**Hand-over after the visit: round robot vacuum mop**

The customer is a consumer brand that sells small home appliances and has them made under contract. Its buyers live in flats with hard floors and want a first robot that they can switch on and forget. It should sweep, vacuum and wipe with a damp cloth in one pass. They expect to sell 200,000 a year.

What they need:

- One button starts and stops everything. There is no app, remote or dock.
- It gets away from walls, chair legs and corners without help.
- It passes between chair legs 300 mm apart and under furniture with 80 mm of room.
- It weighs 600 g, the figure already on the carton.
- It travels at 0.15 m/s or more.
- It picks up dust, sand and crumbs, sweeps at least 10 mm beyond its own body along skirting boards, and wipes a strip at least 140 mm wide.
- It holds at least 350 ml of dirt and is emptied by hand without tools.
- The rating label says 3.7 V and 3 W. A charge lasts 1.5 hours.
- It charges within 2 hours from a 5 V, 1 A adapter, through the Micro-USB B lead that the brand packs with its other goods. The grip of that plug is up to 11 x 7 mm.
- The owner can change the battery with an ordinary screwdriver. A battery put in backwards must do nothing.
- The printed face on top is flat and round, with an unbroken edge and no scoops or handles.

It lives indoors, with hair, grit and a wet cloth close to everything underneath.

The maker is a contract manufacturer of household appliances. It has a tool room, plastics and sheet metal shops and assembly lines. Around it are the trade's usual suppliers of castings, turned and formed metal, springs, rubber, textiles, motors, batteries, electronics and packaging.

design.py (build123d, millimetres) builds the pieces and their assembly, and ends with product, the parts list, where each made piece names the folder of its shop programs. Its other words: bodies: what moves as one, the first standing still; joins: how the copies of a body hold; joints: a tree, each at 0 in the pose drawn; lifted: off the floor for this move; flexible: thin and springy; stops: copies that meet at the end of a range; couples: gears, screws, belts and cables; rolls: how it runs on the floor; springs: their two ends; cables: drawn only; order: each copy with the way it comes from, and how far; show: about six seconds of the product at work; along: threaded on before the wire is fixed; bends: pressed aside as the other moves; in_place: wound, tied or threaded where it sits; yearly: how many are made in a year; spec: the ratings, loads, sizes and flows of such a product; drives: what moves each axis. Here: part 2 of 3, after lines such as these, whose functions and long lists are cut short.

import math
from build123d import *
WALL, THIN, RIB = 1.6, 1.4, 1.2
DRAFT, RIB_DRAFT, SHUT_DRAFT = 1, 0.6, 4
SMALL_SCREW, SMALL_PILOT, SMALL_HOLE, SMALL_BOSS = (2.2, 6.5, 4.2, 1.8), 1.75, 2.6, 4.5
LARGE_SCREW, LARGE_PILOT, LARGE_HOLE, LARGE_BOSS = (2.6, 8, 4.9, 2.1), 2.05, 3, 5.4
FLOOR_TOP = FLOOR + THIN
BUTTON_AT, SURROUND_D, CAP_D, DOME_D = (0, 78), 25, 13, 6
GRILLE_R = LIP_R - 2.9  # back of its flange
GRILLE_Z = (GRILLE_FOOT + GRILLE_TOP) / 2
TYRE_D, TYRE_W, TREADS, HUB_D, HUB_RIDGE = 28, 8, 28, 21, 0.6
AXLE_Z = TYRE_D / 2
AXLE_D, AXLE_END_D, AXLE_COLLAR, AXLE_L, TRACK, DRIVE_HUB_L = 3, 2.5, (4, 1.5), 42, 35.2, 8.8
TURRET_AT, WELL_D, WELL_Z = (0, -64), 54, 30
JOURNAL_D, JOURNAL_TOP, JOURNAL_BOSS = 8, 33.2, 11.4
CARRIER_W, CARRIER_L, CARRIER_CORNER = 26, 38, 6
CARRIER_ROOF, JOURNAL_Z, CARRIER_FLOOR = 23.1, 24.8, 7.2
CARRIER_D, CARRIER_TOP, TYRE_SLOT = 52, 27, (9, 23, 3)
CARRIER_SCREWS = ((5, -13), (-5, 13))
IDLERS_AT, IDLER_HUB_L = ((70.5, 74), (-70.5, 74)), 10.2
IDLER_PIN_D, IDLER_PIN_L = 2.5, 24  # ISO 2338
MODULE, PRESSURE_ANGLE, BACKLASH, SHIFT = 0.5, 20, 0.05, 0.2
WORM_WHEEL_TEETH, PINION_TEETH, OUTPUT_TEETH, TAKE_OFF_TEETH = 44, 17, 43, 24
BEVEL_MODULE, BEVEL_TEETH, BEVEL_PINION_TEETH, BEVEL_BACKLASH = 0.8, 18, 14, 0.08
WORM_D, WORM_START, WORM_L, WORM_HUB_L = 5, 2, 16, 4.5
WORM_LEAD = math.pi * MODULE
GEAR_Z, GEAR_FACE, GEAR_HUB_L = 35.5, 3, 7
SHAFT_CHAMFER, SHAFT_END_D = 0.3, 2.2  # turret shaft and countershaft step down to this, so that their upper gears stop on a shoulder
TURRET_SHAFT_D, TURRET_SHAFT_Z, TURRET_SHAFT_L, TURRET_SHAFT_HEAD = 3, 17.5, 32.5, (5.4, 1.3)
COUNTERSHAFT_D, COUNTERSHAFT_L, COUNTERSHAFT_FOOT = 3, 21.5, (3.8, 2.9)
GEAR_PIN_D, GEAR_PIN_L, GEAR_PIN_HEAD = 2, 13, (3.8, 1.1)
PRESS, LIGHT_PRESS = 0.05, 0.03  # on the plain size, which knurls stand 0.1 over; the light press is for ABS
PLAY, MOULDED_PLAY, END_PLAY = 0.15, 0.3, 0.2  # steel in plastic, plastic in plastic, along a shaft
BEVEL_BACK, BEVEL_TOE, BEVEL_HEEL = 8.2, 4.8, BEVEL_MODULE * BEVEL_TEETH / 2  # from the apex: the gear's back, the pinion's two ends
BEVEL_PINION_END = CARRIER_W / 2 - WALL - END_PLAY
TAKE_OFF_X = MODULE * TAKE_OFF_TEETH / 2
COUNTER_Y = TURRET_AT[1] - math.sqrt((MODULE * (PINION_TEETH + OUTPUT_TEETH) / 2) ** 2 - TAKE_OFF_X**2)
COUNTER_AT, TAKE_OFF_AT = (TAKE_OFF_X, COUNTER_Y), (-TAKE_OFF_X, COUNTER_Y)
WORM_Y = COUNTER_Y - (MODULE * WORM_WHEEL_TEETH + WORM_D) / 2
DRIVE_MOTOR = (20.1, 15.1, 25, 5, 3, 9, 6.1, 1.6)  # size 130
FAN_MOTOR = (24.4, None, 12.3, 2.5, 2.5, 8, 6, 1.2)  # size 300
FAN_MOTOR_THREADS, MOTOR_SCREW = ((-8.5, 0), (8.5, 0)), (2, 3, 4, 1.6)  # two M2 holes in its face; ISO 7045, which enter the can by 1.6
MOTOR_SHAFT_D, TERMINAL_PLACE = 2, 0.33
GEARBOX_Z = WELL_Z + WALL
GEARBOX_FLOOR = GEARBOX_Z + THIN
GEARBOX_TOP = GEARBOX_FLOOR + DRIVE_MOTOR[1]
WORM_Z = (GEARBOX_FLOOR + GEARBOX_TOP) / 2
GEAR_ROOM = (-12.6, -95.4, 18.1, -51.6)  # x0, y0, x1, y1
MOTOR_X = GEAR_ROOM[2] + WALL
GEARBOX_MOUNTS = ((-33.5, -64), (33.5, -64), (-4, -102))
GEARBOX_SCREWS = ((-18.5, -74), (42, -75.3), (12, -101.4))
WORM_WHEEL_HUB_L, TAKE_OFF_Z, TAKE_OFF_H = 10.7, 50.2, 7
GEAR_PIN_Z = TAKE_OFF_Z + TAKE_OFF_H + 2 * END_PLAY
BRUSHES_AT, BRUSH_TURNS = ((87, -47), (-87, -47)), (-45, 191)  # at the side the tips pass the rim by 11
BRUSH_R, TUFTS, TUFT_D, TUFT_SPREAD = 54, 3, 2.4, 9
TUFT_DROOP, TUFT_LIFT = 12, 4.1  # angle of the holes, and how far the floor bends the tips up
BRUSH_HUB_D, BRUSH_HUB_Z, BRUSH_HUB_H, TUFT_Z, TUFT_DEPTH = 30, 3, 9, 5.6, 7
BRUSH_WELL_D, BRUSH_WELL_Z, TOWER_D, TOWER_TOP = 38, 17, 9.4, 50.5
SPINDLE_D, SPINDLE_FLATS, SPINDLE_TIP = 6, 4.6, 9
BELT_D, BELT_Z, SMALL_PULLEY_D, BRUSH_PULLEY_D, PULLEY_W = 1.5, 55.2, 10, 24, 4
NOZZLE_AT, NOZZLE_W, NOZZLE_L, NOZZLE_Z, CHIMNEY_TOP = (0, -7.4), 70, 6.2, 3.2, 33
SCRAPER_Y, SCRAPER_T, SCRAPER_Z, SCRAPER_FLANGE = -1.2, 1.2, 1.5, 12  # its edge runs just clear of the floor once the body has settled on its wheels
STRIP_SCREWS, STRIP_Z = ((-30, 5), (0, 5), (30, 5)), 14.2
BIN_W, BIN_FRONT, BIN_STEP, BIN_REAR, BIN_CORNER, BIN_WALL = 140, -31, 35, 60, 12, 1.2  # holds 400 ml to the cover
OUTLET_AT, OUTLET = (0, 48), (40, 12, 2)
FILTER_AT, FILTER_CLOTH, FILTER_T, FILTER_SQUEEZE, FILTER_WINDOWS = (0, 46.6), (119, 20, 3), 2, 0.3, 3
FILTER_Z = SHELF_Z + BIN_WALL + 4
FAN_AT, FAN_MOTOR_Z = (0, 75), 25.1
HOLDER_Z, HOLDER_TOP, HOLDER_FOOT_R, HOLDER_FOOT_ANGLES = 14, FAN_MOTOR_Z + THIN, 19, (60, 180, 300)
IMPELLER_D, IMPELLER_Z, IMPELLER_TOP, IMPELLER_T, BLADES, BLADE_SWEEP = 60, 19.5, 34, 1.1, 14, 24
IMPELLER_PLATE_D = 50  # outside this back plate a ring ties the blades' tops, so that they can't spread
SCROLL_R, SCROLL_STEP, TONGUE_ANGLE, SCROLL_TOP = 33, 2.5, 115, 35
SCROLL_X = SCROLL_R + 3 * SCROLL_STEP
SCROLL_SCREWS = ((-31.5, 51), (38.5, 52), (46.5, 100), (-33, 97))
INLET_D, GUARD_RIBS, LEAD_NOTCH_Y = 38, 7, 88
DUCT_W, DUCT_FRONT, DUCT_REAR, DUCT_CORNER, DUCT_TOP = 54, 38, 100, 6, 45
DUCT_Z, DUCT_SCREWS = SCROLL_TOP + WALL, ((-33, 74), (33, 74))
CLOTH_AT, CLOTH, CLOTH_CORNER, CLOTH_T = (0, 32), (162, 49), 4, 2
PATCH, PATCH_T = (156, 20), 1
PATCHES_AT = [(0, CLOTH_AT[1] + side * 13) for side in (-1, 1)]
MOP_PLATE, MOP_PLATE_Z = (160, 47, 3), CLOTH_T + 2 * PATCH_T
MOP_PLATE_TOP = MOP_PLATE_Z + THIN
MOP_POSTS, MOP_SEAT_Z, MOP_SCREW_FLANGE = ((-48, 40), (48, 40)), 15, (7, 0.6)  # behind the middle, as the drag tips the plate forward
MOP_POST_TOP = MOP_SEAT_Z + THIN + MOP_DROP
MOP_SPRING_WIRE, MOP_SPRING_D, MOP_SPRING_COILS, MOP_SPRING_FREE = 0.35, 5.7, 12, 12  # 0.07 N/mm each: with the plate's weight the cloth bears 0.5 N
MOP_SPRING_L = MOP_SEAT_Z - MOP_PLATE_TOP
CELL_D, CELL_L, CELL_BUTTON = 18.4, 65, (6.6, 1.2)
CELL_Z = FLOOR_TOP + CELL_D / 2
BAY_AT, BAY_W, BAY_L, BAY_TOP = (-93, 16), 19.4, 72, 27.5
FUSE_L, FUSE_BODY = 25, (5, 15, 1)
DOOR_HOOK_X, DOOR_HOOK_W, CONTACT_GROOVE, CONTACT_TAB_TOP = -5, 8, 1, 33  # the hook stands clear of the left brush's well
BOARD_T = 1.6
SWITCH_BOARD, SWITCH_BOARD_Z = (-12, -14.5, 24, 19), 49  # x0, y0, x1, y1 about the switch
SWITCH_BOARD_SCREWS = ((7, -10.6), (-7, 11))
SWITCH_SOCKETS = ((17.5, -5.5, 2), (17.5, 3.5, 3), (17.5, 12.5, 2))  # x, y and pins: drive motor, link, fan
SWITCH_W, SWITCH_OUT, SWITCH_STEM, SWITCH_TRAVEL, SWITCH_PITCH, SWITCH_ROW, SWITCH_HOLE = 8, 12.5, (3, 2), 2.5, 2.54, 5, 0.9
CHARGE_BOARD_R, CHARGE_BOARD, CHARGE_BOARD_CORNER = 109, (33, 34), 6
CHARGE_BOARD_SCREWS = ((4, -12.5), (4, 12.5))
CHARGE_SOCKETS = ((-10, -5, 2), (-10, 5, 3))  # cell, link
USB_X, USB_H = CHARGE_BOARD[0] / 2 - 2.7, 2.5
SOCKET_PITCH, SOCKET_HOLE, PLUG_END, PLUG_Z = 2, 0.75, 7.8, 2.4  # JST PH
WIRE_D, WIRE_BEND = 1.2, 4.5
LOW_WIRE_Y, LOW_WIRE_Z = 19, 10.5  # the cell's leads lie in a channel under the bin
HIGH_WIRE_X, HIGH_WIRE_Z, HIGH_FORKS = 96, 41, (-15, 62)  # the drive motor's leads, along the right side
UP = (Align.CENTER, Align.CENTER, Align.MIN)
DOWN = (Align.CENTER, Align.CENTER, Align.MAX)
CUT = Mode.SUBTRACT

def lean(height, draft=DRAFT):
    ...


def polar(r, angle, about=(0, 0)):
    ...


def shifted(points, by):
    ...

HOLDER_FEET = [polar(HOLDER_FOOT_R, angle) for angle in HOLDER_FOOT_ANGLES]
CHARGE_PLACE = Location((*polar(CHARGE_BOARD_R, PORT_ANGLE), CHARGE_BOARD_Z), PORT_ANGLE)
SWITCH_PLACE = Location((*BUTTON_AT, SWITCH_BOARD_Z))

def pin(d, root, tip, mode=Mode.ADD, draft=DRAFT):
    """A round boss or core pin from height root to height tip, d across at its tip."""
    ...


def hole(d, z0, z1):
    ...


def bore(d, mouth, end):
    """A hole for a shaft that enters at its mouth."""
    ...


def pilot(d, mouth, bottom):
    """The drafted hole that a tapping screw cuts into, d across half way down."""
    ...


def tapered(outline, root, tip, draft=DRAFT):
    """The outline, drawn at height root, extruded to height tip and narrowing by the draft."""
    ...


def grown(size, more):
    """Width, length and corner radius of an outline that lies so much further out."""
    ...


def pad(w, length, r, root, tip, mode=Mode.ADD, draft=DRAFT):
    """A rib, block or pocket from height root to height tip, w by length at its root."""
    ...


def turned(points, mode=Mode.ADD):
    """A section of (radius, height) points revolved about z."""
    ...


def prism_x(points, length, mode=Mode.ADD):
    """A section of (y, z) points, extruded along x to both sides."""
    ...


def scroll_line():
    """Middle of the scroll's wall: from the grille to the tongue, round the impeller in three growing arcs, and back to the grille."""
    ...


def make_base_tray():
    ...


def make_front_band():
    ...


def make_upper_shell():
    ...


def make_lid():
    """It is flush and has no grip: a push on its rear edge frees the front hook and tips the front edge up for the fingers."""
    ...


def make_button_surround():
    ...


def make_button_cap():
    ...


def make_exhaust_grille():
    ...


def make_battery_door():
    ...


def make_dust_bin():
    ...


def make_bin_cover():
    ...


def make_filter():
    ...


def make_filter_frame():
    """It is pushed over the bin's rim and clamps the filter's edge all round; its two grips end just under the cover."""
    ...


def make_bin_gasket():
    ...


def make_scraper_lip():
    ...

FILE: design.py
def make_lip_strip():
    foot = FLOOR_TOP + WALL - 0.2  # squeezes the scraper's flange
    with BuildPart() as strip:
        with Locations((0, SCRAPER_Y - SCRAPER_T / 2 + SCRAPER_FLANGE / 2)):
            pad(NOZZLE_W, SCRAPER_FLANGE, 2, foot, STRIP_Z + THIN)
            pad(NOZZLE_W - 2 * THIN, SCRAPER_FLANGE - 2 * THIN, 0.8, foot, STRIP_Z, CUT)
        fillet(strip.edges().group_by(Axis.Z)[-1], 0.8)
        with Locations(*STRIP_SCREWS):
            hole(SMALL_HOLE, STRIP_Z, STRIP_Z + THIN)
    return strip.part


def make_scroll_cover():
    line = scroll_line()
    with BuildPart() as cover:
        with BuildSketch(Plane.XY.offset(SCROLL_TOP)):
            with BuildLine():
                add(line)
                ThreePointArc(line @ 0, (0, GRILLE_R - 1.3), line @ 1)
            make_face()
            offset(amount=1)
            with Locations((0, (DUCT_FRONT + DUCT_REAR) / 2)):
                RectangleRounded(DUCT_W + 4, DUCT_REAR - DUCT_FRONT + 2, DUCT_CORNER + 1)
            for x, y in SCROLL_SCREWS + DUCT_SCREWS:
                with Locations((x - math.copysign(6, x), y)):
                    SlotCenterToCenter(12, 8)
            with Locations(*SCROLL_SCREWS):
                Circle(LARGE_HOLE / 2, mode=CUT)
            # inlet with its guard of curved ribs
            with Locations(FAN_AT):
                Circle(INLET_D / 2, mode=CUT)
                Circle(4)
                with PolarLocations(0, GUARD_RIBS):
                    SlotArc(Edge.make_three_point_arc((3, 0), polar(12, 24), polar(INLET_D / 2 + 1, 62)), THIN)
        extrude(amount=WALL)
        with Locations(*SCROLL_SCREWS[::2]):  # sockets that set it on two of the tray's posts
            pin(LARGE_BOSS + 2.4, SCROLL_TOP, SCROLL_TOP - 1.5, draft=0)
            pin(LARGE_BOSS + MOULDED_PLAY, SCROLL_TOP - 1.5, SCROLL_TOP, CUT, 8)
        with Locations((0, (DUCT_FRONT + DUCT_REAR) / 2)):  # spigot that sets the duct and covers its joint
            spigot = grown((DUCT_W, DUCT_REAR - DUCT_FRONT, DUCT_CORNER), -THIN - MOULDED_PLAY / 2)
            pad(*spigot, DUCT_Z, DUCT_Z + 1.5, draft=8)
            pad(*grown(spigot, -RIB), DUCT_Z, DUCT_Z + 1.5, CUT, 0)
        with Locations(*DUCT_SCREWS):
            pin(SMALL_BOSS, DUCT_Z, DUCT_TOP - WALL)
            pilot(SMALL_PILOT, DUCT_TOP - WALL, DUCT_Z)
    return cover.part


def make_inlet_duct():
    under, length = DUCT_TOP - WALL, DUCT_REAR - DUCT_FRONT
    with BuildPart() as duct:
        with Locations((0, (DUCT_FRONT + DUCT_REAR) / 2)):
            pad(DUCT_W, length, DUCT_CORNER, under, DUCT_Z)
            pad(DUCT_W - 2 * THIN, length - 2 * THIN, DUCT_CORNER - THIN, DUCT_Z, under, CUT)
            pad(DUCT_W + 1, length + 1, DUCT_CORNER + 0.5, under, DUCT_TOP, draft=0)
        with Locations(*[(x - math.copysign(3, x), y) for x, y in DUCT_SCREWS]):
            pad(13, 8, 3, under, DUCT_TOP, draft=0)
        with Locations(*DUCT_SCREWS):
            hole(SMALL_HOLE, under, DUCT_TOP)
        with Locations(OUTLET_AT):
            pad(*OUTLET, under, DUCT_TOP, CUT, 0)
        with Locations(*shifted(SWITCH_BOARD_SCREWS, BUTTON_AT)):
            pin(SMALL_BOSS, DUCT_TOP, SWITCH_BOARD_Z)
            pilot(SMALL_PILOT, SWITCH_BOARD_Z, under)
    return duct.part


def make_fan_holder():
    """A cup that the fan motor hangs in by its two face screws, on three feet."""
    can, boss, flange = FAN_MOTOR[0], FAN_MOTOR[6], HOLDER_Z + THIN
    with BuildPart() as holder:
        pin(can + 0.4 + 2 * RIB, flange, HOLDER_TOP)
        fillet(holder.edges().group_by(Axis.Z)[-1], 1.2)
        with BuildSketch(Plane.XY.offset(HOLDER_Z)):
            Circle(HOLDER_FOOT_R + SMALL_BOSS / 2 + 0.6)
        extrude(amount=THIN)
        pin(can + 0.4, HOLDER_Z, FAN_MOTOR_Z, CUT)
        hole(boss + 0.2, FAN_MOTOR_Z, HOLDER_TOP)
        with Locations(Rot(0, 0, 90)), Locations(*FAN_MOTOR_THREADS):
            hole(MOTOR_SCREW[0] + 0.4, FAN_MOTOR_Z, HOLDER_TOP)
        with Locations(*HOLDER_FEET):
            pin(SMALL_BOSS, HOLDER_Z, FLOOR_TOP)
            pilot(SMALL_PILOT, FLOOR_TOP, flange)
    return holder.part


def impeller_cone():
    """Inside it the blades stand on the back plate, outside it they hang from the ring; the mould's halves shut on it."""
    with BuildPart() as cone:
        pin(IMPELLER_PLATE_D, IMPELLER_TOP, IMPELLER_Z, draft=SHUT_DRAFT)
    return cone.part


def make_impeller():
    r, t = IMPELLER_D / 2, IMPELLER_T
    hub, dome, skirt = HOLDER_TOP + 0.8, HOLDER_TOP + MOTOR_SCREW[3] + 0.8, FAN_MOTOR[0] / 2 + 3
    with BuildSketch() as blade:
        SlotArc(Edge.make_three_point_arc(polar(INLET_D / 2, 0), polar((INLET_D / 2 + r) / 2, -0.62 * BLADE_SWEEP), polar(r - 1, -BLADE_SWEEP)), t + 0.15)
    with BuildPart() as ring:
        pin(IMPELLER_D, IMPELLER_TOP - t, IMPELLER_TOP, draft=0)
        with PolarLocations(0, BLADES):
            add(tapered(blade.sketch, IMPELLER_TOP - t, IMPELLER_Z + t, RIB_DRAFT))
        add(impeller_cone(), mode=CUT)
    with BuildPart() as impeller:
        turned([(0, dome), (skirt - 3, dome), (skirt, dome - 3), (skirt + 0.5, IMPELLER_Z), (r, IMPELLER_Z), (r, IMPELLER_Z + t), (skirt + 0.4 + t, IMPELLER_Z + t), (skirt + t, dome - 2.5), (skirt - 2.5, dome + t), (0, dome + t)])
        pin(5, dome + t, IMPELLER_TOP)
        pin(5, dome, hub)
        bore(MOTOR_SHAFT_D - PRESS, hub, FAN_MOTOR_Z + FAN_MOTOR[5])  # blind: the shaft's end is its stop
        with PolarLocations(0, BLADES):
            add(tapered(blade.sketch, IMPELLER_Z + t, IMPELLER_TOP, RIB_DRAFT))
        add(impeller_cone(), mode=Mode.INTERSECT)
        add(ring.part)
    return impeller.part


def make_mop_cloth():
    with BuildPart() as cloth:
        with BuildSketch():
            RectangleRounded(*CLOTH, CLOTH_CORNER)
        extrude(amount=CLOTH_T)
    return cloth.part


def make_mop_plate():
    """It backs the whole cloth and hangs loosely in the tray by two posts, so that it follows the floor."""
    with BuildPart() as plate:
        with Locations(CLOTH_AT):
            pad(*MOP_PLATE, MOP_PLATE_Z, MOP_PLATE_TOP, draft=0)
        with Locations(*MOP_POSTS):
            pin(SMALL_BOSS, MOP_PLATE_TOP, MOP_POST_TOP, draft=RIB_DRAFT)
            chamfer(plate.edges().group_by(Axis.Z)[-1], 0.3)
            pin(2.4, MOP_PLATE_Z, MOP_POST_TOP - SMALL_SCREW[1] - 0.5, CUT, RIB_DRAFT)
            pilot(SMALL_PILOT, MOP_POST_TOP, MOP_POST_TOP - SMALL_SCREW[1] - 0.5)
    return plate.part


def make_mop_spring():
    with BuildPart() as spring:
        pin(MOP_SPRING_D, 0, MOP_SPRING_L, draft=0)
        hole(MOP_SPRING_D - 2 * MOP_SPRING_WIRE, 0, MOP_SPRING_L)
    return spring.part


# Gears and gearbox


def toothed(teeth, flank):
    """A closed row of teeth, the first on +x. flank: (radius, half angle of the tooth) at the root, then at the foot, middle and tip of the curve."""
    edges = []
    for k in range(teeth):
        turn = 360 * k / teeth
        rise, fall = ([polar(r, turn + side * half) for r, half in flank] for side in (-1, 1))
        edges += [Edge.make_three_point_arc(*rise[1:]), Edge.make_three_point_arc(rise[-1], polar(flank[-1][0], turn), fall[-1]), Edge.make_three_point_arc(*fall[1:])]
        edges += [Edge.make_line(*rise[:2]), Edge.make_line(*fall[:2])]
        edges.append(Edge.make_three_point_arc(fall[0], polar(flank[0][0], turn + 180 / teeth), polar(flank[0][0], turn + 360 / teeth - flank[0][1])))
    return Face(Wire(edges))


def spur(teeth, shift=0, backlash=BACKLASH):
    """The outline of an involute spur gear."""
    alpha, pitch = math.radians(PRESSURE_ANGLE), MODULE * teeth / 2
    base, root, tip = pitch * math.cos(alpha), pitch - (1.25 - shift) * MODULE, pitch + (1 + shift) * MODULE
    involute = lambda r: math.tan(math.acos(base / r)) - math.acos(base / r)
    thick = MODULE * (math.pi / 2 + 2 * shift * math.tan(alpha)) - backlash
    half = lambda r: math.degrees(thick / 2 / pitch + involute(pitch) - involute(r))
    foot = max(base, root + 0.25 * MODULE)
    return toothed(teeth, [(root, half(foot))] + [(r, half(r)) for r in (foot, (foot + tip) / 2, tip)])


def bevel_teeth(teeth, mate, shift, near, far):
    """Straight bevel teeth with their apex at the origin, between two heights along the axis."""
    alpha, pitch, cone = math.radians(PRESSURE_ANGLE), math.atan2(teeth, mate), BEVEL_MODULE * math.hypot(teeth, mate) / 2
    base, root, tip = math.asin(math.sin(pitch) * math.cos(alpha)), pitch - (1.25 - shift) * BEVEL_MODULE / cone, pitch + (1 + shift) * BEVEL_MODULE / cone
    involute = lambda a: math.acos(math.cos(a) / math.cos(base)) / math.sin(base) - math.acos(math.tan(base) / math.tan(a))
    thick = BEVEL_MODULE * (math.pi / 2 + 2 * shift * math.tan(alpha)) - BEVEL_BACKLASH
    half = lambda a: math.degrees(thick / (BEVEL_MODULE * teeth) + involute(pitch) - involute(a))
    foot = max(base + 0.001, root + 0.25 * BEVEL_MODULE / cone)
    flank = [(root, half(foot))] + [(a, half(a)) for a in (foot, (foot + tip) / 2, tip)]
    return Solid.make_loft([Pos(0, 0, z) * toothed(teeth, [(z * math.tan(a), h) for a, h in flank]).outer_wire() for z in (near, far)], ruled=True)


def make_worm():
    tip, root = WORM_D / 2 + MODULE, WORM_D / 2 - 1.25 * MODULE
    half_gap = lambda r: WORM_LEAD / 4 + BACKLASH + (r - WORM_D / 2) * math.tan(math.radians(PRESSURE_ANGLE))
    with BuildSketch(Plane.XZ) as gap:
        Polygon((root, -half_gap(root)), (tip + 0.1, -half_gap(tip + 0.1)), (tip + 0.1, half_gap(tip + 0.1)), (root, half_gap(root)), align=None)
    groove = Solid.sweep(gap.sketch.face(), Wire([Edge.make_helix(WORM_LEAD, WORM_LEAD, WORM_D / 2)]), is_frenet=True)
    with BuildPart() as worm:
        with Locations(Rot(0, 0, 90)):
            pin(2 * tip, WORM_HUB_L, WORM_L, draft=0)
        for turn in range(2, math.ceil(WORM_L / WORM_LEAD) + 1):
            add(Pos(0, 0, turn * WORM_LEAD) * groove, mode=CUT)
        pin(2 * root + 0.6, 0, WORM_HUB_L, draft=0)
        seat = DRIVE_MOTOR[5] - WORM_START
        bore(MOTOR_SHAFT_D - PRESS, 0, seat)  # blind: the shaft's end is its stop
        pin(MOTOR_SHAFT_D - PRESS, WORM_L, seat + RIB, CUT, RIB_DRAFT)
    return worm.part


def make_worm_wheel():
    # straight teeth, with backlash enough for the worm's lead angle
    low = WORM_Z - GEAR_FACE / 2 - GEAR_Z
    with BuildPart() as wheel:
        extrude(spur(PINION_TEETH, SHIFT), low, dir=(0, 0, 1))
        extrude(Pos(0, 0, low) * spur(WORM_WHEEL_TEETH, backlash=2 * BACKLASH), GEAR_FACE, dir=(0, 0, 1))
        pin(MODULE * WORM_WHEEL_TEETH - 4.4, low + GEAR_FACE, low + THIN, CUT)
        pin(7, low + THIN, WORM_WHEEL_HUB_L)
        bore(COUNTERSHAFT_D - PRESS, 0, WORM_WHEEL_HUB_L)
    return wheel.part


def make_output_gear():
    with BuildPart() as gear:
        extrude(spur(OUTPUT_TEETH, -SHIFT), GEAR_FACE, dir=(0, 0, 1))
        pin(MODULE * OUTPUT_TEETH - 4.6, GEAR_FACE, WALL, CUT)
        pin(5.4, WALL, GEAR_HUB_L)
        bore(SHAFT_END_D - PRESS, 0, GEAR_HUB_L)
    return gear.part


def belt_groove(d, z):
    """Cuts the groove for a round belt whose cord lies on diameter d."""
    r = 0.55 * BELT_D
    with BuildSketch(Plane.XZ) as groove:
        with Locations((d / 2 - BELT_D / 2 + r, z)):
            Circle(r)
            Polygon((0, -r), (3, -r - 0.3), (3, r + 0.3), (0, r), align=None)
    revolve(groove.sketch, Axis.Z, mode=CUT)


def make_take_off_gear():
    with BuildPart() as gear:
        extrude(spur(TAKE_OFF_TEETH), GEAR_FACE, dir=(0, 0, 1))
        pin(SMALL_PULLEY_D + 0.6, GEAR_FACE, TAKE_OFF_H, draft=0)
        belt_groove(SMALL_PULLEY_D, BELT_Z - TAKE_OFF_Z)
        turned([(2.05, TAKE_OFF_H), (3.25, TAKE_OFF_H), (3.15, GEAR_FACE), (2.15, GEAR_FACE)], CUT)
        bore(SHAFT_END_D - PRESS, 0, TAKE_OFF_H)
    return gear.part


def make_bevel_gear():
    foot, web, back, top = TURRET_SHAFT_Z - AXLE_Z, 5.8, BEVEL_BACK, CARRIER_ROOF - END_PLAY - AXLE_Z
    with BuildPart() as gear:
        add(bevel_teeth(BEVEL_TEETH, BEVEL_PINION_TEETH, -SHIFT, 2, back))
        turned([(0, web), (4.4, web), (4.8, 2), (7.4, 2), (7.5, back), (0, back)], Mode.INTERSECT)
        pin(6.4, web, foot)
        pin(6.4, back, top)
        bore(TURRET_SHAFT_D - PRESS, foot, top)
    return gear.part


def make_bevel_pinion():
    with BuildPart() as pinion:
        add(bevel_teeth(BEVEL_PINION_TEETH, BEVEL_TEETH, SHIFT, BEVEL_TOE, BEVEL_HEEL))
        pin(BEVEL_MODULE * (BEVEL_PINION_TEETH + 1.7), BEVEL_HEEL, BEVEL_TOE, Mode.INTERSECT)
        pin(5.8, BEVEL_HEEL, BEVEL_PINION_END)
        bore(AXLE_D - PRESS, BEVEL_TOE, BEVEL_PINION_END)
    return pinion.part


def steel_shaft(start, steps):
    """A cold-formed shaft along z from start; each step is a diameter and the height at which it ends."""
    with BuildPart() as shaft:
        for (d, top), foot in zip(steps, [start, *(top for _, top in steps)]):
            pin(d, foot, top, draft=0)
        rims = shaft.edges().filter_by(GeomType.CIRCLE).group_by(Axis.Z)
        chamfer(rims[0] + rims[-1], SHAFT_CHAMFER)
    return shaft.part


TURRET_SHAFT = (-TURRET_SHAFT_HEAD[1], [(TURRET_SHAFT_HEAD[0], 0), (TURRET_SHAFT_D, GEAR_Z - TURRET_SHAFT_Z), (SHAFT_END_D, TURRET_SHAFT_L)])
COUNTERSHAFT = (-COUNTERSHAFT_FOOT[1], [(COUNTERSHAFT_FOOT[0], 0), (COUNTERSHAFT_D, TAKE_OFF_Z - GEAR_Z), (SHAFT_END_D, COUNTERSHAFT_L)])
GEAR_PIN = (-GEAR_PIN_HEAD[1], [(GEAR_PIN_HEAD[0], 0), (GEAR_PIN_D, GEAR_PIN_L)])
AXLE = (-AXLE_L / 2, [(AXLE_END_D, -CARRIER_W / 2), (AXLE_D, -BEVEL_TOE), (AXLE_COLLAR[0], AXLE_COLLAR[1] - BEVEL_TOE), (AXLE_D, CARRIER_W / 2), (AXLE_END_D, AXLE_L / 2)])


def make_turret_shaft():
    return steel_shaft(*TURRET_SHAFT)  # knurled under both gears; the bevel gear stops on the head


def make_countershaft():
    return steel_shaft(*COUNTERSHAFT)  # knurled under both gears; the worm wheel stops on the foot, which is the lower journal


def make_gear_pin():
    return steel_shaft(*GEAR_PIN)  # knurled at its tip


def make_drive_axle():
    return steel_shaft(*AXLE)  # knurled under both wheels and the pinion, which stops on the collar


def gear_room(more):
    x0, y0, x1, y1 = GEAR_ROOM
    with BuildSketch() as room:
        with Locations(((x0 + x1) / 2, (y0 + y1) / 2)):
            Rectangle(x1 - x0 + 2 * more, y1 - y0 + 2 * more)
        by_motor, *others = room.vertices().sort_by_distance((x1, y0))
        fillet(others, 12 + more)
    return room.sketch


def motor_bay(more):
    with BuildSketch() as bay:
        with Locations((MOTOR_X + DRIVE_MOTOR[2] / 2, WORM_Y)):
            RectangleRounded(DRIVE_MOTOR[2] + 2 * more, DRIVE_MOTOR[0] + 2 * more, 0.4 + more)
    return bay.sketch


def gearbox_plate(ears):
    """The outline of the gearbox, with an ear reaching to each of the given screws."""
    with BuildSketch() as plate:
        add([gear_room(WALL + 0.3), motor_bay(WALL + 0.3)])
        for at in ears:
            inward = (Vector(*COUNTER_AT) - Vector(*at)).normalized()
            SlotCenterPoint(Vector(*at) + inward * (math.dist(at, COUNTER_AT) - 8) / 2, at, 8)
    return plate.sketch


def make_gearbox_base():
    boss_d = DRIVE_MOTOR[6] + 0.1
    with BuildPart() as base:
        add(tapered(gearbox_plate(GEARBOX_MOUNTS + GEARBOX_SCREWS), GEARBOX_Z, GEARBOX_FLOOR, 0))
        sink = lean(GEARBOX_TOP - GEARBOX_FLOOR, RIB_DRAFT)
        for room in (gear_room, motor_bay):
            add(tapered(room(WALL), GEARBOX_FLOOR, GEARBOX_TOP))
        for room in (gear_room(sink), motor_bay(sink + 0.1)):
            add(tapered(room, GEARBOX_TOP, GEARBOX_FLOOR, RIB_DRAFT), mode=CUT)
        # saddle for the motor's boss, opening for its terminals
        with Locations((MOTOR_X - WALL / 2, WORM_Y)):
            with Locations((0, 0, WORM_Z)):
                Cylinder(boss_d / 2, 2 * WALL, rotation=(0, 90, 0), mode=CUT)
            prism_x([(-boss_d / 2, WORM_Z), (boss_d / 2, WORM_Z), (boss_d / 2 + 0.3, GEARBOX_TOP), (-boss_d / 2 - 0.3, GEARBOX_TOP)], 2 * WALL, CUT)
        with Locations((MOTOR_X + DRIVE_MOTOR[2] + WALL / 2, WORM_Y)):
            pad(2 * WALL, DRIVE_MOTOR[0] - 2, 0, GEARBOX_TOP, GEARBOX_FLOOR + 3, CUT)
        # both shafts bear in this piece, which so holds their gears' centres; a cap centres it on the tray's swivel boss
        with Locations(TURRET_AT):
            pin(JOURNAL_BOSS + 0.2 + 2 * THIN, GEARBOX_FLOOR, JOURNAL_TOP + END_PLAY + THIN, draft=0)
            pin(6, GEARBOX_FLOOR, GEAR_Z - END_PLAY, draft=0)
            bore(JOURNAL_BOSS + 0.2, GEARBOX_Z, JOURNAL_TOP + END_PLAY)
            bore(TURRET_SHAFT_D + PLAY, JOURNAL_TOP + END_PLAY, GEAR_Z)
        with Locations(COUNTER_AT):
            pin(COUNTERSHAFT_FOOT[0] + 2 * THIN, GEARBOX_FLOOR, GEAR_Z - 2 * END_PLAY, draft=0)
            bore(COUNTERSHAFT_FOOT[0] + PLAY, GEAR_Z - 2 * END_PLAY, GEAR_Z - COUNTERSHAFT_FOOT[1] - 0.02)  # its floor also backs the shaft while the take-off gear is pressed on
        with Locations(*GEARBOX_MOUNTS):
            hole(LARGE_HOLE, GEARBOX_Z, GEARBOX_FLOOR)
        with Locations(*GEARBOX_SCREWS):
            pin(SMALL_BOSS + 0.3, GEARBOX_FLOOR, GEARBOX_TOP, draft=RIB_DRAFT)
            pin(2.4, GEARBOX_Z, GEARBOX_TOP - SMALL_SCREW[1], CUT, RIB_DRAFT)
            pilot(SMALL_PILOT, GEARBOX_TOP, GEARBOX_TOP - SMALL_SCREW[1])
    return base.part


def make_gearbox_cover():
    top, seat = GEARBOX_TOP + THIN, TAKE_OFF_Z - END_PLAY
    with BuildPart() as cover:
        add(tapered(gear_room(0.1), GEARBOX_TOP, GEARBOX_TOP - 2, 2))  # spigot that centres it
        add(tapered(gear_room(-1.1), GEARBOX_TOP, GEARBOX_TOP - 2, 0), mode=CUT)
        add(tapered(gearbox_plate(GEARBOX_SCREWS), GEARBOX_TOP, top, 0))
        for at, low, d in ((COUNTER_AT, GEAR_Z + WORM_WHEEL_HUB_L + END_PLAY, COUNTERSHAFT_D), (TURRET_AT, GEARBOX_TOP - 1, SHAFT_END_D)):
            with Locations(at):
                pin(d + 2 * THIN, GEARBOX_TOP, low)
                pin(d + 2 * THIN, top, seat, draft=0)
                bore(d + PLAY, low, seat)
        with Locations(TAKE_OFF_AT):  # the gear pin bottoms in a blind hole
            pin(5, GEARBOX_TOP, GEAR_PIN_Z - GEAR_PIN_L - RIB)
            pin(5, top, seat, draft=0)
            bore(GEAR_PIN_D - PRESS, seat, GEAR_PIN_Z - GEAR_PIN_L)
        with Locations(*GEARBOX_SCREWS):
            hole(SMALL_HOLE, GEARBOX_TOP, top)
    return cover.part


# Turret, wheels and brushes


def axle_box(plate, face):
    """A half of the turret: a plate between two heights, and a wall from there to the axle, with half of each bearing."""
    pad(CARRIER_W + 0.2, CARRIER_L + 0.2, CARRIER_CORNER + 0.1, plate, face, draft=0)
    pad(CARRIER_W, CARRIER_L, CARRIER_CORNER, face, AXLE_Z, draft=RIB_DRAFT)
    pad(CARRIER_W - 2 * WALL, CARRIER_L - 2 * WALL, CARRIER_CORNER - WALL, AXLE_Z, face, CUT, RIB_DRAFT)
    with Locations((0, 0, AXLE_Z)):
        Cylinder((AXLE_D + PLAY) / 2, 2 * CARRIER_W, rotation=(0, 90, 0), mode=CUT)


def make_turret_carrier():
    with BuildPart() as carrier:
        axle_box(CARRIER_ROOF + THIN, CARRIER_ROOF)
        pin(CARRIER_D, CARRIER_ROOF, CARRIER_TOP)  # a dish that keeps dirt out of the well and touches nothing
        pin(CARRIER_D - 2 * THIN, CARRIER_TOP, CARRIER_ROOF + THIN, CUT)
        pin(JOURNAL_BOSS, CARRIER_ROOF + THIN, JOURNAL_Z - 0.02, draft=0)  # this greased collar carries the front of the body, with 0.004 N m of friction
        with GridLocations(TRACK + 0.2, 0, 2, 1):
            pad(*TYRE_SLOT, CARRIER_ROOF, CARRIER_ROOF + THIN, CUT, 0)
        pin(JOURNAL_D, CARRIER_ROOF + THIN, JOURNAL_TOP - END_PLAY, draft=RIB_DRAFT)
        chamfer(carrier.edges().group_by(Axis.Z)[-1], 0.4)
        turned([(r, CARRIER_ROOF + z) for r, z in ((2.3, 0), (2.4, 0.6), (3.7, 0.6), (3.8, 0))], CUT)  # relief round the bevel gear's thrust face
        bore(TURRET_SHAFT_D + PLAY, CARRIER_ROOF, CARRIER_ROOF + 3)
        pin(TURRET_SHAFT_D + PLAY, JOURNAL_TOP, CARRIER_ROOF + 3, CUT, RIB_DRAFT)
        with Locations(*CARRIER_SCREWS):
            pin(SMALL_BOSS, CARRIER_ROOF, CARRIER_FLOOR, draft=RIB_DRAFT)
            pin(2.3, CARRIER_ROOF + THIN, CARRIER_FLOOR + SMALL_SCREW[1], CUT, RIB_DRAFT)
            pilot(SMALL_PILOT, CARRIER_FLOOR, CARRIER_FLOOR + SMALL_SCREW[1])
    return carrier.part


def make_turret_cover():
    with BuildPart() as cover:
        axle_box(CARRIER_FLOOR - THIN, CARRIER_FLOOR)
        with Locations(*CARRIER_SCREWS):  # sockets that centre it on the carrier's bosses
            pin(SMALL_BOSS + 2.2, CARRIER_FLOOR, CARRIER_FLOOR + 1.5, draft=0)
            pin(SMALL_BOSS + 0.2, CARRIER_FLOOR + 1.5, CARRIER_FLOOR, CUT, 3)
            hole(SMALL_HOLE, CARRIER_FLOOR - THIN, CARRIER_FLOOR)
    return cover.part


def wheel_hub(bore_d, length, depth):
    r, half = HUB_D / 2, TYRE_W / 2
    with BuildPart() as hub:
        side = [(r + HUB_RIDGE, 0), (r, 1.2), (r - 0.05, half), (r - THIN, half), (r - THIN - 0.1, THIN / 2), (2.8, THIN / 2), (2.7, length / 2), (0, length / 2)]
        turned(side + [(radius, -z) for radius, z in side[:0:-1]])
        with PolarLocations(r / 2 + 0.7, 5):
            for way in (1, -1):
                pad(r - 2.4, 1.1, 0, way * THIN / 2, way * (half - 0.8))
        bore(bore_d, -length / 2, depth - length / 2)
    return hub.part


def make_drive_hub():
    return wheel_hub(AXLE_END_D - LIGHT_PRESS, DRIVE_HUB_L, (AXLE_L - TRACK + DRIVE_HUB_L) / 2)  # blind: the axle's end is its stop


def make_idler_hub():
    return wheel_hub(IDLER_PIN_D + PLAY, IDLER_HUB_L, IDLER_HUB_L)


def make_tyre():
    r, seat, half = TYRE_D / 2, HUB_D / 2 - 0.15, TYRE_W / 2  # stretched onto its hub
    with BuildPart() as tyre:
        side = [(seat + HUB_RIDGE, 0), (seat, 1.2), (seat, half), (r - 1.6, half), (r - 0.3, half - 1.3), (r, 1)]
        turned(side + [(radius, -z) for radius, z in side[:0:-1]])
        with PolarLocations(r, TREADS, 180 / TREADS):
            for way in (1, -1):
                pad(1.8, 1.2, 0, way * half, way * 1, CUT)
    return tyre.part


def spindle_end(more):
    with BuildSketch() as outline:
        Circle(SPINDLE_D / 2 - 0.1 + more)
        Rectangle(2 * SPINDLE_D, SPINDLE_FLATS + 2 * more, mode=Mode.INTERSECT)
    return outline.sketch


def make_brush_pulley():
    low, top, shoulder = BELT_Z - PULLEY_W / 2, BELT_Z + PULLEY_W / 2, BRUSH_WELL_Z - END_PLAY
    with BuildPart() as pulley:
        pin(BRUSH_PULLEY_D + 2, low, top, draft=0)
        belt_groove(BRUSH_PULLEY_D, BELT_Z)
        pin(BRUSH_PULLEY_D - BELT_D - 2 * THIN, top, low + THIN, CUT)
        with PolarLocations(BRUSH_PULLEY_D / 4, 4, 45):
            pad(BRUSH_PULLEY_D / 3, 1, 0, low + THIN, top)
        pin(TOWER_D - 0.6, low, TOWER_TOP + 0.05)  # runs on the tower's top
        pin(SPINDLE_D + 0.8, low, top)
        pin(SPINDLE_D, TOWER_TOP + 0.05, shoulder, draft=RIB_DRAFT)
        add(tapered(spindle_end(0), shoulder, SPINDLE_TIP, RIB_DRAFT))
        pin(3.3, top, shoulder + 1, CUT, RIB_DRAFT)
        pilot(SMALL_PILOT, SPINDLE_TIP, shoulder + 1)
    return pulley.part


TUFT_PLACES = [Rot(0, 0, 360 * k / TUFTS) * Pos(BRUSH_HUB_D / 2, 0, TUFT_Z) * Rot(0, 90 + TUFT_DROOP, 0) for k in range(TUFTS)]


def brush_hub_moulding():
    r, floor, top = BRUSH_HUB_D / 2, BRUSH_HUB_Z + THIN, BRUSH_HUB_Z + BRUSH_HUB_H
    socket_top = BRUSH_WELL_Z - 2 * END_PLAY
    with BuildPart() as hub:
        turned([(0, BRUSH_HUB_Z), (r - 0.6, BRUSH_HUB_Z), (r, BRUSH_HUB_Z + 0.6), (r - 0.15, top), (r - THIN, top), (r - THIN - 0.15, floor), (0, floor)])
        pin(SPINDLE_D + 2.6, floor, socket_top)
        with PolarLocations(r / 2 + 1.5, TUFTS):
            pad(r - 4.6, TUFT_D + 1.9, 0, floor, TUFT_Z + 3.6)
        add(tapered(spindle_end(0.1), socket_top, SPINDLE_TIP, RIB_DRAFT), mode=CUT)
        pin(SMALL_SCREW[2] + 1, BRUSH_HUB_Z, SPINDLE_TIP - WALL, CUT)
        hole(SMALL_HOLE, BRUSH_HUB_Z, SPINDLE_TIP)
    return hub.part


def make_brush_hub():
    with BuildPart() as hub:
        add(brush_hub_moulding())
        with Locations(*TUFT_PLACES):
            hole(TUFT_D, -TUFT_DEPTH, 1)
    return hub.part


# Bought parts


def make_tuft():
    """Nylon bristles that fan out along +z from a bound root, as the floor bends them toward -x."""
    free = BRUSH_R - BRUSH_HUB_D / 2
    with BuildPart() as tuft:
        pin(TUFT_D + 2 * PRESS, -TUFT_DEPTH, 1, draft=0)
        for row, count in ((-1, 3), (0, 4), (1, 3)):
            for k in range(count):
                across = k - (count - 1) / 2
                foot, tip = Vector(0.52 * row, 0.6 * across, 0.8), Vector(0.9 * row - TUFT_LIFT, (TUFT_SPREAD - 1) / 3 * (across + 0.17 * row), free - 0.4 * (k % 2))
                add(Solid.make_cone(0.27, 0.6, (tip - foot).length, Plane(foot, z_dir=tip - foot)))
    return tuft.part


BELT_SPAN = math.dist(COUNTER_AT, BRUSHES_AT[0])


def make_belt():
    r1, r2 = SMALL_PULLEY_D / 2, BRUSH_PULLEY_D / 2
    slope = math.asin((r1 - r2) / BELT_SPAN)
    small, large = (r1 * math.sin(slope), r1 * math.cos(slope)), (BELT_SPAN + r2 * math.sin(slope), r2 * math.cos(slope))
    with BuildPart() as belt:
        with BuildLine() as cord:
            Line(small, large)
            ThreePointArc(large, (BELT_SPAN + r2, 0), (large[0], -large[1]))
            Line((large[0], -large[1]), (small[0], -small[1]))
            ThreePointArc((small[0], -small[1]), (-r1, 0), small)
        with BuildSketch(Plane(origin=(*small, 0), z_dir=(math.cos(slope), -math.sin(slope), 0))):
            Circle(BELT_D / 2)
        sweep(path=cord.wire())
    return belt.part

def motor_can(d, flats, length, cap, tabs, shaft, boss, boss_h):
    """A brushed motor with its front on z = 0 and its shaft toward +z."""
    with BuildPart() as motor:
        for less, top, depth in ((0, 0, length - cap), (1, cap - length, cap)):
            with BuildSketch(Plane.XY.offset(top)):
                Circle((d - less) / 2)
                if flats:
                    Rectangle(d + 1, flats - less, mode=Mode.INTERSECT)
            extrude(amount=-depth)
        fillet(motor.faces().sort_by(Axis.Z)[-1].edges(), 0.9)
        Cylinder(boss / 2, boss_h, align=UP)
        Cylinder(MOTOR_SHAFT_D / 2 + 0.02, 2 * boss_h + 2, mode=CUT)
        with Locations((0, 0, -length)):
            Cylinder(boss / 2, tabs / 2, align=DOWN)
            with GridLocations(2 * TERMINAL_PLACE * d, 0, 2, 1):
                Box(0.4, 2, tabs, align=DOWN)
    return motor.part


def motor_shaft(d, flats, length, cap, tabs, shaft, boss, boss_h):
    with BuildPart() as rotor:
        pin(MOTOR_SHAFT_D, -boss_h - 0.9, shaft, draft=0)
        chamfer(rotor.edges().group_by(Axis.Z)[-1], 0.2)
    return rotor.part


def make_drive_motor():
    return motor_can(*DRIVE_MOTOR)


def make_drive_motor_shaft():
    return motor_shaft(*DRIVE_MOTOR)


def make_fan_motor():
    with BuildPart() as motor:
        add(motor_can(*FAN_MOTOR))
        with Locations(*FAN_MOTOR_THREADS):
            hole(MOTOR_SCREW[0], -6, 0)
    return motor.part


def make_fan_motor_shaft():
    return motor_shaft(*FAN_MOTOR)


def make_motor_capacitor():
    """A ceramic disc whose leads lie across a motor's terminals."""
    with BuildPart() as capacitor:
        with Locations((0, 1.25)):
            Box(17.4, 0.5, 0.5)
        with Locations((0, 3)):
            Cylinder(2, 1.5)
    return capacitor.part


def make_cell():
    with BuildPart() as cell:
        Cylinder(CELL_D / 2, CELL_L - CELL_BUTTON[1], align=UP)
        chamfer(cell.edges().filter_by(GeomType.CIRCLE), 0.4)
        Cylinder(CELL_BUTTON[0] / 2, CELL_L, align=UP)
    return cell.part


def make_cell_contact():
    """A plate with folded edges, a solder tab and a leaf that is drawn 0.6 into the cell; the leaf faces +y."""
    t, reach = 0.3, (BAY_L - CELL_L) / 2 - 0.05 + 0.6
    foot, top = FLOOR_TOP + 0.1, BAY_TOP - 4.2
    with BuildPart() as contact:
        with Locations((0, t / 2)):
            pad(BAY_W - 1, t, 0, foot, top, draft=0)
            pad(3.4, t, 0, top, CONTACT_TAB_TOP, draft=0)
        with Locations((0, 0.45)), GridLocations(BAY_W - 2.2, 0, 2, 1):
            pad(1.2, 0.9, 0, foot, top, draft=0)
        leaf = [(t, foot), (reach, CELL_Z - 1), (reach, CELL_Z + 1), (reach - 1.5, CELL_Z + 3.5)]
        prism_x(leaf + [(y - t, z) for y, z in leaf[::-1]], 6)
    return contact.part


def make_cell_fuse():
    """A resettable strap fuse along -y; one of its nickel tabs is turned up at the origin."""
    with BuildPart() as fuse:
        with Locations((0, -FUSE_L / 2)):
            Box(3.4, FUSE_L, 0.2, align=UP)
            Box(*FUSE_BODY, align=UP)
        Box(3.4, 0.2, 3.5, align=(Align.CENTER, Align.MAX, Align.MIN))
    return fuse.part


def make_tape_patch():
    with BuildPart() as patch:
        Box(*PATCH, PATCH_T, align=UP)
    return patch.part


def make_idler_pin():
    with BuildPart() as dowel:
        Cylinder(IDLER_PIN_D / 2, IDLER_PIN_L, align=UP)
        chamfer(dowel.edges().filter_by(GeomType.CIRCLE), 0.2)
    return dowel.part


def pan_screw(d, length, head, high, pointed=True):
    tip = [(0.1 * d, -length), (d / 2, 0.8 * d - length)] if pointed else [(0.38 * d, -length), (d / 2, 0.12 * d - length)]
    with BuildPart() as screw:
        turned([(0, -length), *tip, (d / 2, 0), (head / 2, 0), (head / 2, 0.55 * high), (head / 3, high), (0, high)])
        with Locations((0, 0, high)), PolarLocations(0, 2, angular_range=180):
            Box(head / 2, d / 4, 0.6 * high, align=DOWN, mode=CUT)
    return screw.part


def make_small_screw():
    return pan_screw(*SMALL_SCREW)


def make_large_screw():
    return pan_screw(*LARGE_SCREW)


def make_mop_screw():
    with BuildPart() as screw:
        add(pan_screw(*SMALL_SCREW))
        Cylinder(MOP_SCREW_FLANGE[0] / 2, MOP_SCREW_FLANGE[1], align=UP)
    return screw.part


def make_motor_screw():
    return pan_screw(*MOTOR_SCREW, pointed=False)


def make_switch_body():
    with BuildPart() as body:
        Box(SWITCH_W, SWITCH_W, SWITCH_W, align=UP)
        chamfer(body.faces().sort_by(Axis.Z)[-1].edges(), 0.3)
        with Locations((0, 0, SWITCH_W)):
            Box(SWITCH_STEM[0] + 0.2, SWITCH_STEM[1] + 0.2, 3, mode=CUT)
        with Locations((0, 0, SWITCH_W - 0.7)):
            Box(SWITCH_STEM[0] + 1.2, SWITCH_STEM[1] + 1.2, SWITCH_TRAVEL + 1.2, align=DOWN, mode=CUT)
        with GridLocations(SWITCH_PITCH, SWITCH_ROW, 3, 2):
            Box(0.6, 0.3, 3.5, align=DOWN)
    return body.part


def make_switch_stem():
    with BuildPart() as stem:
        with Locations((0, 0, SWITCH_W - 1.75)):
            Box(SWITCH_STEM[0] + 1, SWITCH_STEM[1] + 1, 1, align=UP)
            Box(*SWITCH_STEM, SWITCH_OUT - SWITCH_W + 1.75, align=UP)
        chamfer(stem.faces().sort_by(Axis.Z)[-1].edges(), 0.3)
    return stem.part


def make_wire_socket(pins):
    """JST PH side-entry header, its pins at the origin and its mouth toward +x."""
    with BuildPart() as socket:
        with Locations((2.45, 0)):
            Box(7.6, pins * SOCKET_PITCH + 1.9, 4.8, align=UP)
        with Locations((3.6, 0, PLUG_Z)):
            Box(5.4, pins * SOCKET_PITCH + 0.6, 3.4, mode=CUT)
            Box(5.4, 1.6, 3, align=UP, mode=CUT)  # keyway
        with GridLocations(0, SOCKET_PITCH, 1, pins):
            Box(0.5, 0.5, 3.2, align=DOWN)
    return socket.part


def make_wire_plug(pins):
    with BuildPart() as plug:
        with Locations((3.6, 0, PLUG_Z)):
            Box(5.4, pins * SOCKET_PITCH + 0.55, 3.35)
            Box(5.4, 1.5, 2.3, align=UP)  # key
        with Locations((PLUG_END - 0.75, 0, PLUG_Z)):
            Box(1.5, pins * SOCKET_PITCH + 1.8, 4.4)
            with GridLocations(0, SOCKET_PITCH, 1, pins):
                Cylinder(WIRE_D / 2 + 0.1, 3, rotation=(0, 90, 0), mode=CUT)
    return plug.part


def make_usb_socket():
    """Micro-USB B receptacle, mouth 6.9 x 1.85 toward +x."""
    with BuildPart() as socket:
        with BuildSketch(Plane.YZ.offset(-1.6)):
            Polygon((-2.9, 0), (2.9, 0), (3.75, 1), (3.75, USB_H), (-3.75, USB_H), (-3.75, 1), align=None)
        extrude(amount=5)
        with BuildSketch(Plane.YZ.offset(-0.2)):
            Polygon((-2.7, 0.3), (2.7, 0.3), (3.45, 1.1), (3.45, 2.15), (-3.45, 2.15), (-3.45, 1.1), align=None)
            with Locations((0, 1.55)):
                Rectangle(5, 0.6, mode=CUT)
        extrude(amount=4, mode=CUT)
    return socket.part


# Boards


def socket_holes(sockets):
    for x, y, pins in sockets:
        with Locations((x, y)), GridLocations(0, SOCKET_PITCH, 1, pins):
            hole(SOCKET_HOLE, 0, BOARD_T)


def make_switch_board():
    x0, y0, x1, y1 = SWITCH_BOARD
    with BuildPart() as board:
        with BuildSketch():
            with Locations(((x0 + x1) / 2, (y0 + y1) / 2)):
                Rectangle(x1 - x0, y1 - y0)
            with Locations(*SWITCH_BOARD_SCREWS):
                Circle(SMALL_HOLE / 2, mode=CUT)
            with GridLocations(SWITCH_PITCH, SWITCH_ROW, 3, 2):
                Circle(SWITCH_HOLE / 2, mode=CUT)
        extrude(amount=BOARD_T)
        socket_holes(SWITCH_SOCKETS)
    return board.part


def make_charge_board():
    with BuildPart() as board:
        with BuildSketch() as outline:
            Rectangle(*CHARGE_BOARD)
            chamfer(outline.vertices().group_by(Axis.X)[-1], CHARGE_BOARD_CORNER)
            with Locations(*CHARGE_BOARD_SCREWS):
                Circle(LARGE_HOLE / 2, mode=CUT)
        extrude(amount=BOARD_T)
        socket_holes(CHARGE_SOCKETS)
    return board.part


# Places
FROM_BELOW, ALONG_X = Rot(180, 0, 0), Rot(0, 90, 0)
DRIVE_MOTOR_PLACE = Plane((MOTOR_X, WORM_Y, WORM_Z), x_dir=(0, 1, 0), z_dir=(-1, 0, 0)).location
FAN_MOTOR_PLACE = Location((*FAN_AT, FAN_MOTOR_Z), 90)
MESH_ANGLE = math.degrees(math.atan2(TURRET_AT[1] - COUNTER_Y, TURRET_AT[0] - TAKE_OFF_X))
WHEEL_TOOTH_X = TAKE_OFF_X + math.radians((MESH_ANGLE + 90) % (360 / WORM_WHEEL_TEETH)) * MODULE * WORM_WHEEL_TEETH / 2
WORM_TURN = (WORM_START - MOTOR_X + WHEEL_TOOTH_X) / WORM_LEAD * 360 % 360
DRIVE_WHEELS = [Pos(side * TRACK / 2, TURRET_AT[1], AXLE_Z) * Rot(0, 90 * side, 0) for side in (1, -1)]
IDLER_WHEELS = [Pos(*at, AXLE_Z) * ALONG_X for at in IDLERS_AT]
BRUSH_PLACES = [Location(at, turn) for at, turn in zip(BRUSHES_AT, BRUSH_TURNS)]
BELT_PLACES = [Location((*a, BELT_Z), math.degrees(math.atan2(b[1] - a[1], b[0] - a[0]))) for a, b in zip((COUNTER_AT, TAKE_OFF_AT), BRUSHES_AT)]
CONTACT_PLACES = [Location((BAY_AT[0], BAY_AT[1] - side * (BAY_L / 2 - 0.05)), 90 - 90 * side) for side in (1, -1)]
FUSE_AT = (BAY_AT[0], BAY_AT[1] + BAY_L / 2 - 0.35, BAY_TOP + THIN)
SOCKET_PLACES = [SWITCH_PLACE * Pos(x, y, BOARD_T) for x, y, _ in SWITCH_SOCKETS] + [CHARGE_PLACE * Location((x, y, BOARD_T), 180) for x, y, _ in CHARGE_SOCKETS]
WIRE_PLACES, LINK_PLACES = ([place for place, (*_, pins) in zip(SOCKET_PLACES, SWITCH_SOCKETS + CHARGE_SOCKETS) if pins == count] for count in (2, 3))
WIRE_COLOURS = {-2: "red", -1: "red", 0: "black", 1: "black", 2: "yellow"}  # by half pitches from the middle of the plug


def screws(places, z, way=Location()):
    return [Pos(*at, z) * way for at in places]


def at_plug(socket, side, out=0):
    """Where a wire leaves a plug, so many half pitches from its middle (the lowest is pin 1, plus), or a point further out on its way."""
    return (SOCKET_PLACES[socket] * Pos(PLUG_END - 1 + out, side * SOCKET_PITCH / 2, PLUG_Z)).position


def at_terminal(place, motor, side):
    return (place * Pos(side * TERMINAL_PLACE * motor[0], -0.4, 0.8 - motor[2] - motor[4])).position


def wire(side, *corners):
    """A wire that runs straight from corner to corner and bends round each."""
    points = [Vector(corner) for corner in corners]
    through = []
    for k, (a, b) in enumerate(zip(points, points[1:])):
        way = (b - a).normalized()
        through += [["frame", list(at), list(way)] for at in (a + way * WIRE_BEND * (k > 0), b - way * WIRE_BEND * (k < len(points) - 2))]
    return {"d": WIRE_D, "finish": f"{WIRE_COLOURS[side]} pvc", "through": through}


def cell_wire(side):
    """The red lead starts behind the fuse, the black one at the minus contact's tab."""
    tab_y, tab_z = (FUSE_AT[1] - FUSE_L + 2, FUSE_AT[2] + 0.75) if side < 0 else (BAY_AT[1] - BAY_L / 2 + 0.2, CONTACT_TAB_TOP - 1.5)
    lane, beside, rise = LOW_WIRE_Y - side * WIRE_D / 2, -BIN_W / 2 - 6.5, at_plug(3, side, 11)
    return wire(side, (BAY_AT[0] + 1, tab_y, tab_z), (beside, tab_y, tab_z), (beside, lane, LOW_WIRE_Z), (rise.X, lane, LOW_WIRE_Z), rise, at_plug(3, side))


def link_wire(side):
    start, turn = at_plug(1, side), at_plug(4, side, 7)
    return wire(side, at_plug(4, side), turn, (turn.X, start.Y, start.Z - 5), at_plug(1, side, 14), start)


def drive_wire(side):
    start, lane = at_plug(0, side, 14), HIGH_WIRE_X + side
    return wire(side, at_plug(0, side), start, (start.X + 14, start.Y, HIGH_WIRE_Z), (lane, start.Y, HIGH_WIRE_Z), (lane, TURRET_AT[1] - side, HIGH_WIRE_Z), (MOTOR_X + 38, WORM_Y + 6 - side, HIGH_WIRE_Z), at_terminal(DRIVE_MOTOR_PLACE, DRIVE_MOTOR, -side))


def fan_wire(side):
    drop, notch_y, notch_z, inside = at_plug(2, side, 28), LEAD_NOTCH_Y + 0.7 * side, SCROLL_TOP - WIRE_D, SCROLL_X - 6 + side
    lane = FAN_AT[1] - side
    return wire(side, at_plug(2, side), drop, (drop.X, notch_y, notch_z), (inside, notch_y, notch_z), (inside, notch_y, LOW_WIRE_Z), (inside, lane, LOW_WIRE_Z), (7, lane, LOW_WIRE_Z), at_terminal(FAN_MOTOR_PLACE, FAN_MOTOR, -side))


def copies(name, count, first=1):
    return [f"{name}-{k}" for k in range(first, first + count)]


def put(names, way, travel):
    return {"put": [names] if isinstance(names, str) else names, "from": list(way), "travel": travel}


def group(name, first, *steps):
    return {"group": name, "steps": [{"put": [first] if isinstance(first, str) else first}, *steps]}


def made(name, material, finish):
    return {name: {"folder": name.lower().replace(" ", "_").replace("-", "_"), "material": material, "finish": finish}}


def hinge(name, at, z, axis, on="frame"):
    return {"name": name, "type": "hinge", "on": on, "moves": name, "at": [*at, z], "axis": axis}


def brush_steps(k):
    tufts = [put(name, Plane(BRUSH_PLACES[k] * at).z_dir, 12) for name, at in zip(copies("Bristle tuft", TUFTS, TUFTS * k + 1), TUFT_PLACES)]
    return [group(f"brush {k + 1}", f"Brush hub-{k + 1}", *tufts), put(f"@brush {k + 1}", BELOW, 20)]


def plug_steps(name, places):
    return [put(f"{name}-{k + 1}", Plane(place).x_dir, 7) for k, place in enumerate(places)]


ABOVE, BELOW, RIGHT, LEFT = [0, 0, 1], [0, 0, -1], [1, 0, 0], [-1, 0, 0]
GREY, BLACK, WHITE, PALE = "#58595b plastic", "#262628 plastic", "white plastic", "#b9bcc4 plastic"
DRIVE_MOTOR_NAME, FAN_MOTOR_NAME = "small brushed DC motor 130, 3.7 V, 13000 rpm", "small brushed DC motor 300, 3.7 V, 11000 rpm"  # the 300 is the stock can, wound to order
SWITCH_NAME, CONNECTOR_NAME, TAPE_NAME = "PCB latching push switch 8 x 8, self-locking", "JST PH 2.0 keyed connector, {} pins, 2 A", "hook and loop tape, low profile, {} x {}, hook side self-adhesive".format(*PATCH)

if __name__ == "__main__":
    small, large, motor_screw, tyre, tuft = make_small_screw(), make_large_screw(), make_motor_screw(), make_tyre(), make_tuft()
    take_off, pulley, brush_hub, belt = make_take_off_gear(), make_brush_pulley(), make_brush_hub(), make_belt()
    drive_hub, idler_hub, idler_pin = make_drive_hub(), make_idler_hub(), make_idler_pin()
    mop_spring, mop_screw = make_mop_spring(), make_mop_screw()
    patch, contact, capacitor = make_tape_patch(), make_cell_contact(), make_motor_capacitor()
    socket, plug, link_socket, link_plug = make_wire_socket(2), make_wire_plug(2), make_wire_socket(3), make_wire_plug(3)
    assembly = Compound(children=[
        Location() * make_base_tray(),  # Base tray-1
        Location() * make_upper_shell(),  # Upper shell-1
        Location() * make_front_band(),  # Front band-1
        Location() * make_lid(),  # Lid-1
        Location(BUTTON_AT) * make_button_surround(),  # Button surround-1
        Location(BUTTON_AT) * make_button_cap(),  # Button cap-1
        Pos(0, 0, GRILLE_Z) * Rot(-90, 0, 0) * make_exhaust_grille(),  # Exhaust grille-1
        Location(BAY_AT) * make_battery_door(),  # Battery door-1
        Location() * make_dust_bin(),  # Dust bin-1
        Location() * make_bin_cover(),  # Bin cover-1
        Pos(*FILTER_AT, FILTER_Z) * make_filter(),  # Filter-1
        Location(FILTER_AT) * make_filter_frame(),  # Filter frame-1
        Pos(*OUTLET_AT, DUCT_TOP) * make_bin_gasket(),  # Bin gasket-1
        Location() * make_scraper_lip(),  # Scraper lip-1
        Location() * make_lip_strip(),  # Lip strip-1
        Location() * make_scroll_cover(),  # Scroll cover-1
        Location() * make_inlet_duct(),  # Inlet duct-1
        Location(FAN_AT) * make_impeller(),  # Impeller-1
        Location(FAN_AT) * make_fan_holder(),  # Fan holder-1
        FAN_MOTOR_PLACE * make_fan_motor(),  # Fan motor-1
        FAN_MOTOR_PLACE * make_fan_motor_shaft(),  # Fan motor shaft-1
        Location(CLOTH_AT) * make_mop_cloth(),  # Mop cloth-1
        *[Pos(*at, CLOTH_T) * patch for at in PATCHES_AT],  # Loop patch
        *[Pos(*at, CLOTH_T + PATCH_T) * patch for at in PATCHES_AT],  # Hook patch
        Location() * make_mop_plate(),  # Mop plate-1
        *[Pos(*at, MOP_PLATE_TOP) * mop_spring for at in MOP_POSTS],  # Mop spring
        Location() * make_gearbox_base(),  # Gearbox base-1
        Location() * make_gearbox_cover(),  # Gearbox cover-1
        DRIVE_MOTOR_PLACE * make_drive_motor(),  # Drive motor-1
        DRIVE_MOTOR_PLACE * make_drive_motor_shaft(),  # Drive motor shaft-1
        DRIVE_MOTOR_PLACE * Location((0, 0, WORM_START), WORM_TURN) * make_worm(),  # Worm-1
        Location((*COUNTER_AT, GEAR_Z), MESH_ANGLE) * make_worm_wheel(),  # Worm wheel-1
        Pos(*COUNTER_AT, GEAR_Z) * make_countershaft(),  # Countershaft-1
        Location((*TURRET_AT, GEAR_Z), MESH_ANGLE + 180 + 180 / OUTPUT_TEETH) * make_output_gear(),  # Output gear-1
        Location((*COUNTER_AT, TAKE_OFF_Z), 180 / TAKE_OFF_TEETH) * take_off,  # Take-off gear-1
        Pos(*TAKE_OFF_AT, TAKE_OFF_Z) * take_off,  # Take-off gear-2
        Pos(*TAKE_OFF_AT, GEAR_PIN_Z) * FROM_BELOW * make_gear_pin(),  # Gear pin-1
        Pos(*TURRET_AT, TURRET_SHAFT_Z) * make_turret_shaft(),  # Turret shaft-1
        Pos(*TURRET_AT, AXLE_Z) * make_bevel_gear(),  # Bevel gear-1
        Pos(*TURRET_AT, AXLE_Z) * Rot(0, -90, 0) * Rot(0, 0, 180 / BEVEL_PINION_TEETH) * make_bevel_pinion(),  # Bevel pinion-1
        Location(TURRET_AT) * make_turret_carrier(),  # Turret carrier-1
        Location(TURRET_AT) * make_turret_cover(),  # Turret cover-1
        Pos(*TURRET_AT, AXLE_Z) * ALONG_X * make_drive_axle(),  # Drive axle-1
        *[place * drive_hub for place in DRIVE_WHEELS],  # Drive hub
        *[place * idler_hub for place in IDLER_WHEELS],  # Idler hub
        *[place * tyre for place in DRIVE_WHEELS + IDLER_WHEELS],  # Tyre
        *[place * Pos(0, 0, -IDLER_PIN_L / 2) * idler_pin for place in IDLER_WHEELS],  # Idler pin
        *[place * pulley for place in BRUSH_PLACES],  # Brush pulley
        *[place * brush_hub for place in BRUSH_PLACES],  # Brush hub
        *[place * at * tuft for place in BRUSH_PLACES for at in TUFT_PLACES],  # Bristle tuft
        *[place * belt for place in BELT_PLACES],  # Belt
        Pos(BAY_AT[0], BAY_AT[1] - CELL_L / 2, CELL_Z) * Rot(-90, 0, 0) * make_cell(),  # Cell-1
        *[place * contact for place in CONTACT_PLACES],  # Cell contact
        Location(FUSE_AT) * make_cell_fuse(),  # Cell fuse-1
        SWITCH_PLACE * make_switch_board(),  # Switch board-1
        SWITCH_PLACE * Pos(0, 0, BOARD_T) * make_switch_body(),  # Switch body-1
        SWITCH_PLACE * Pos(0, 0, BOARD_T) * make_switch_stem(),  # Switch stem-1
        CHARGE_PLACE * make_charge_board(),  # Charge board-1
        CHARGE_PLACE * Pos(USB_X, 0, BOARD_T) * make_usb_socket(),  # USB socket-1
        *[place * socket for place in WIRE_PLACES],  # Wire socket
        *[place * plug for place in WIRE_PLACES],  # Wire plug
        *[place * link_socket for place in LINK_PLACES],  # Link socket
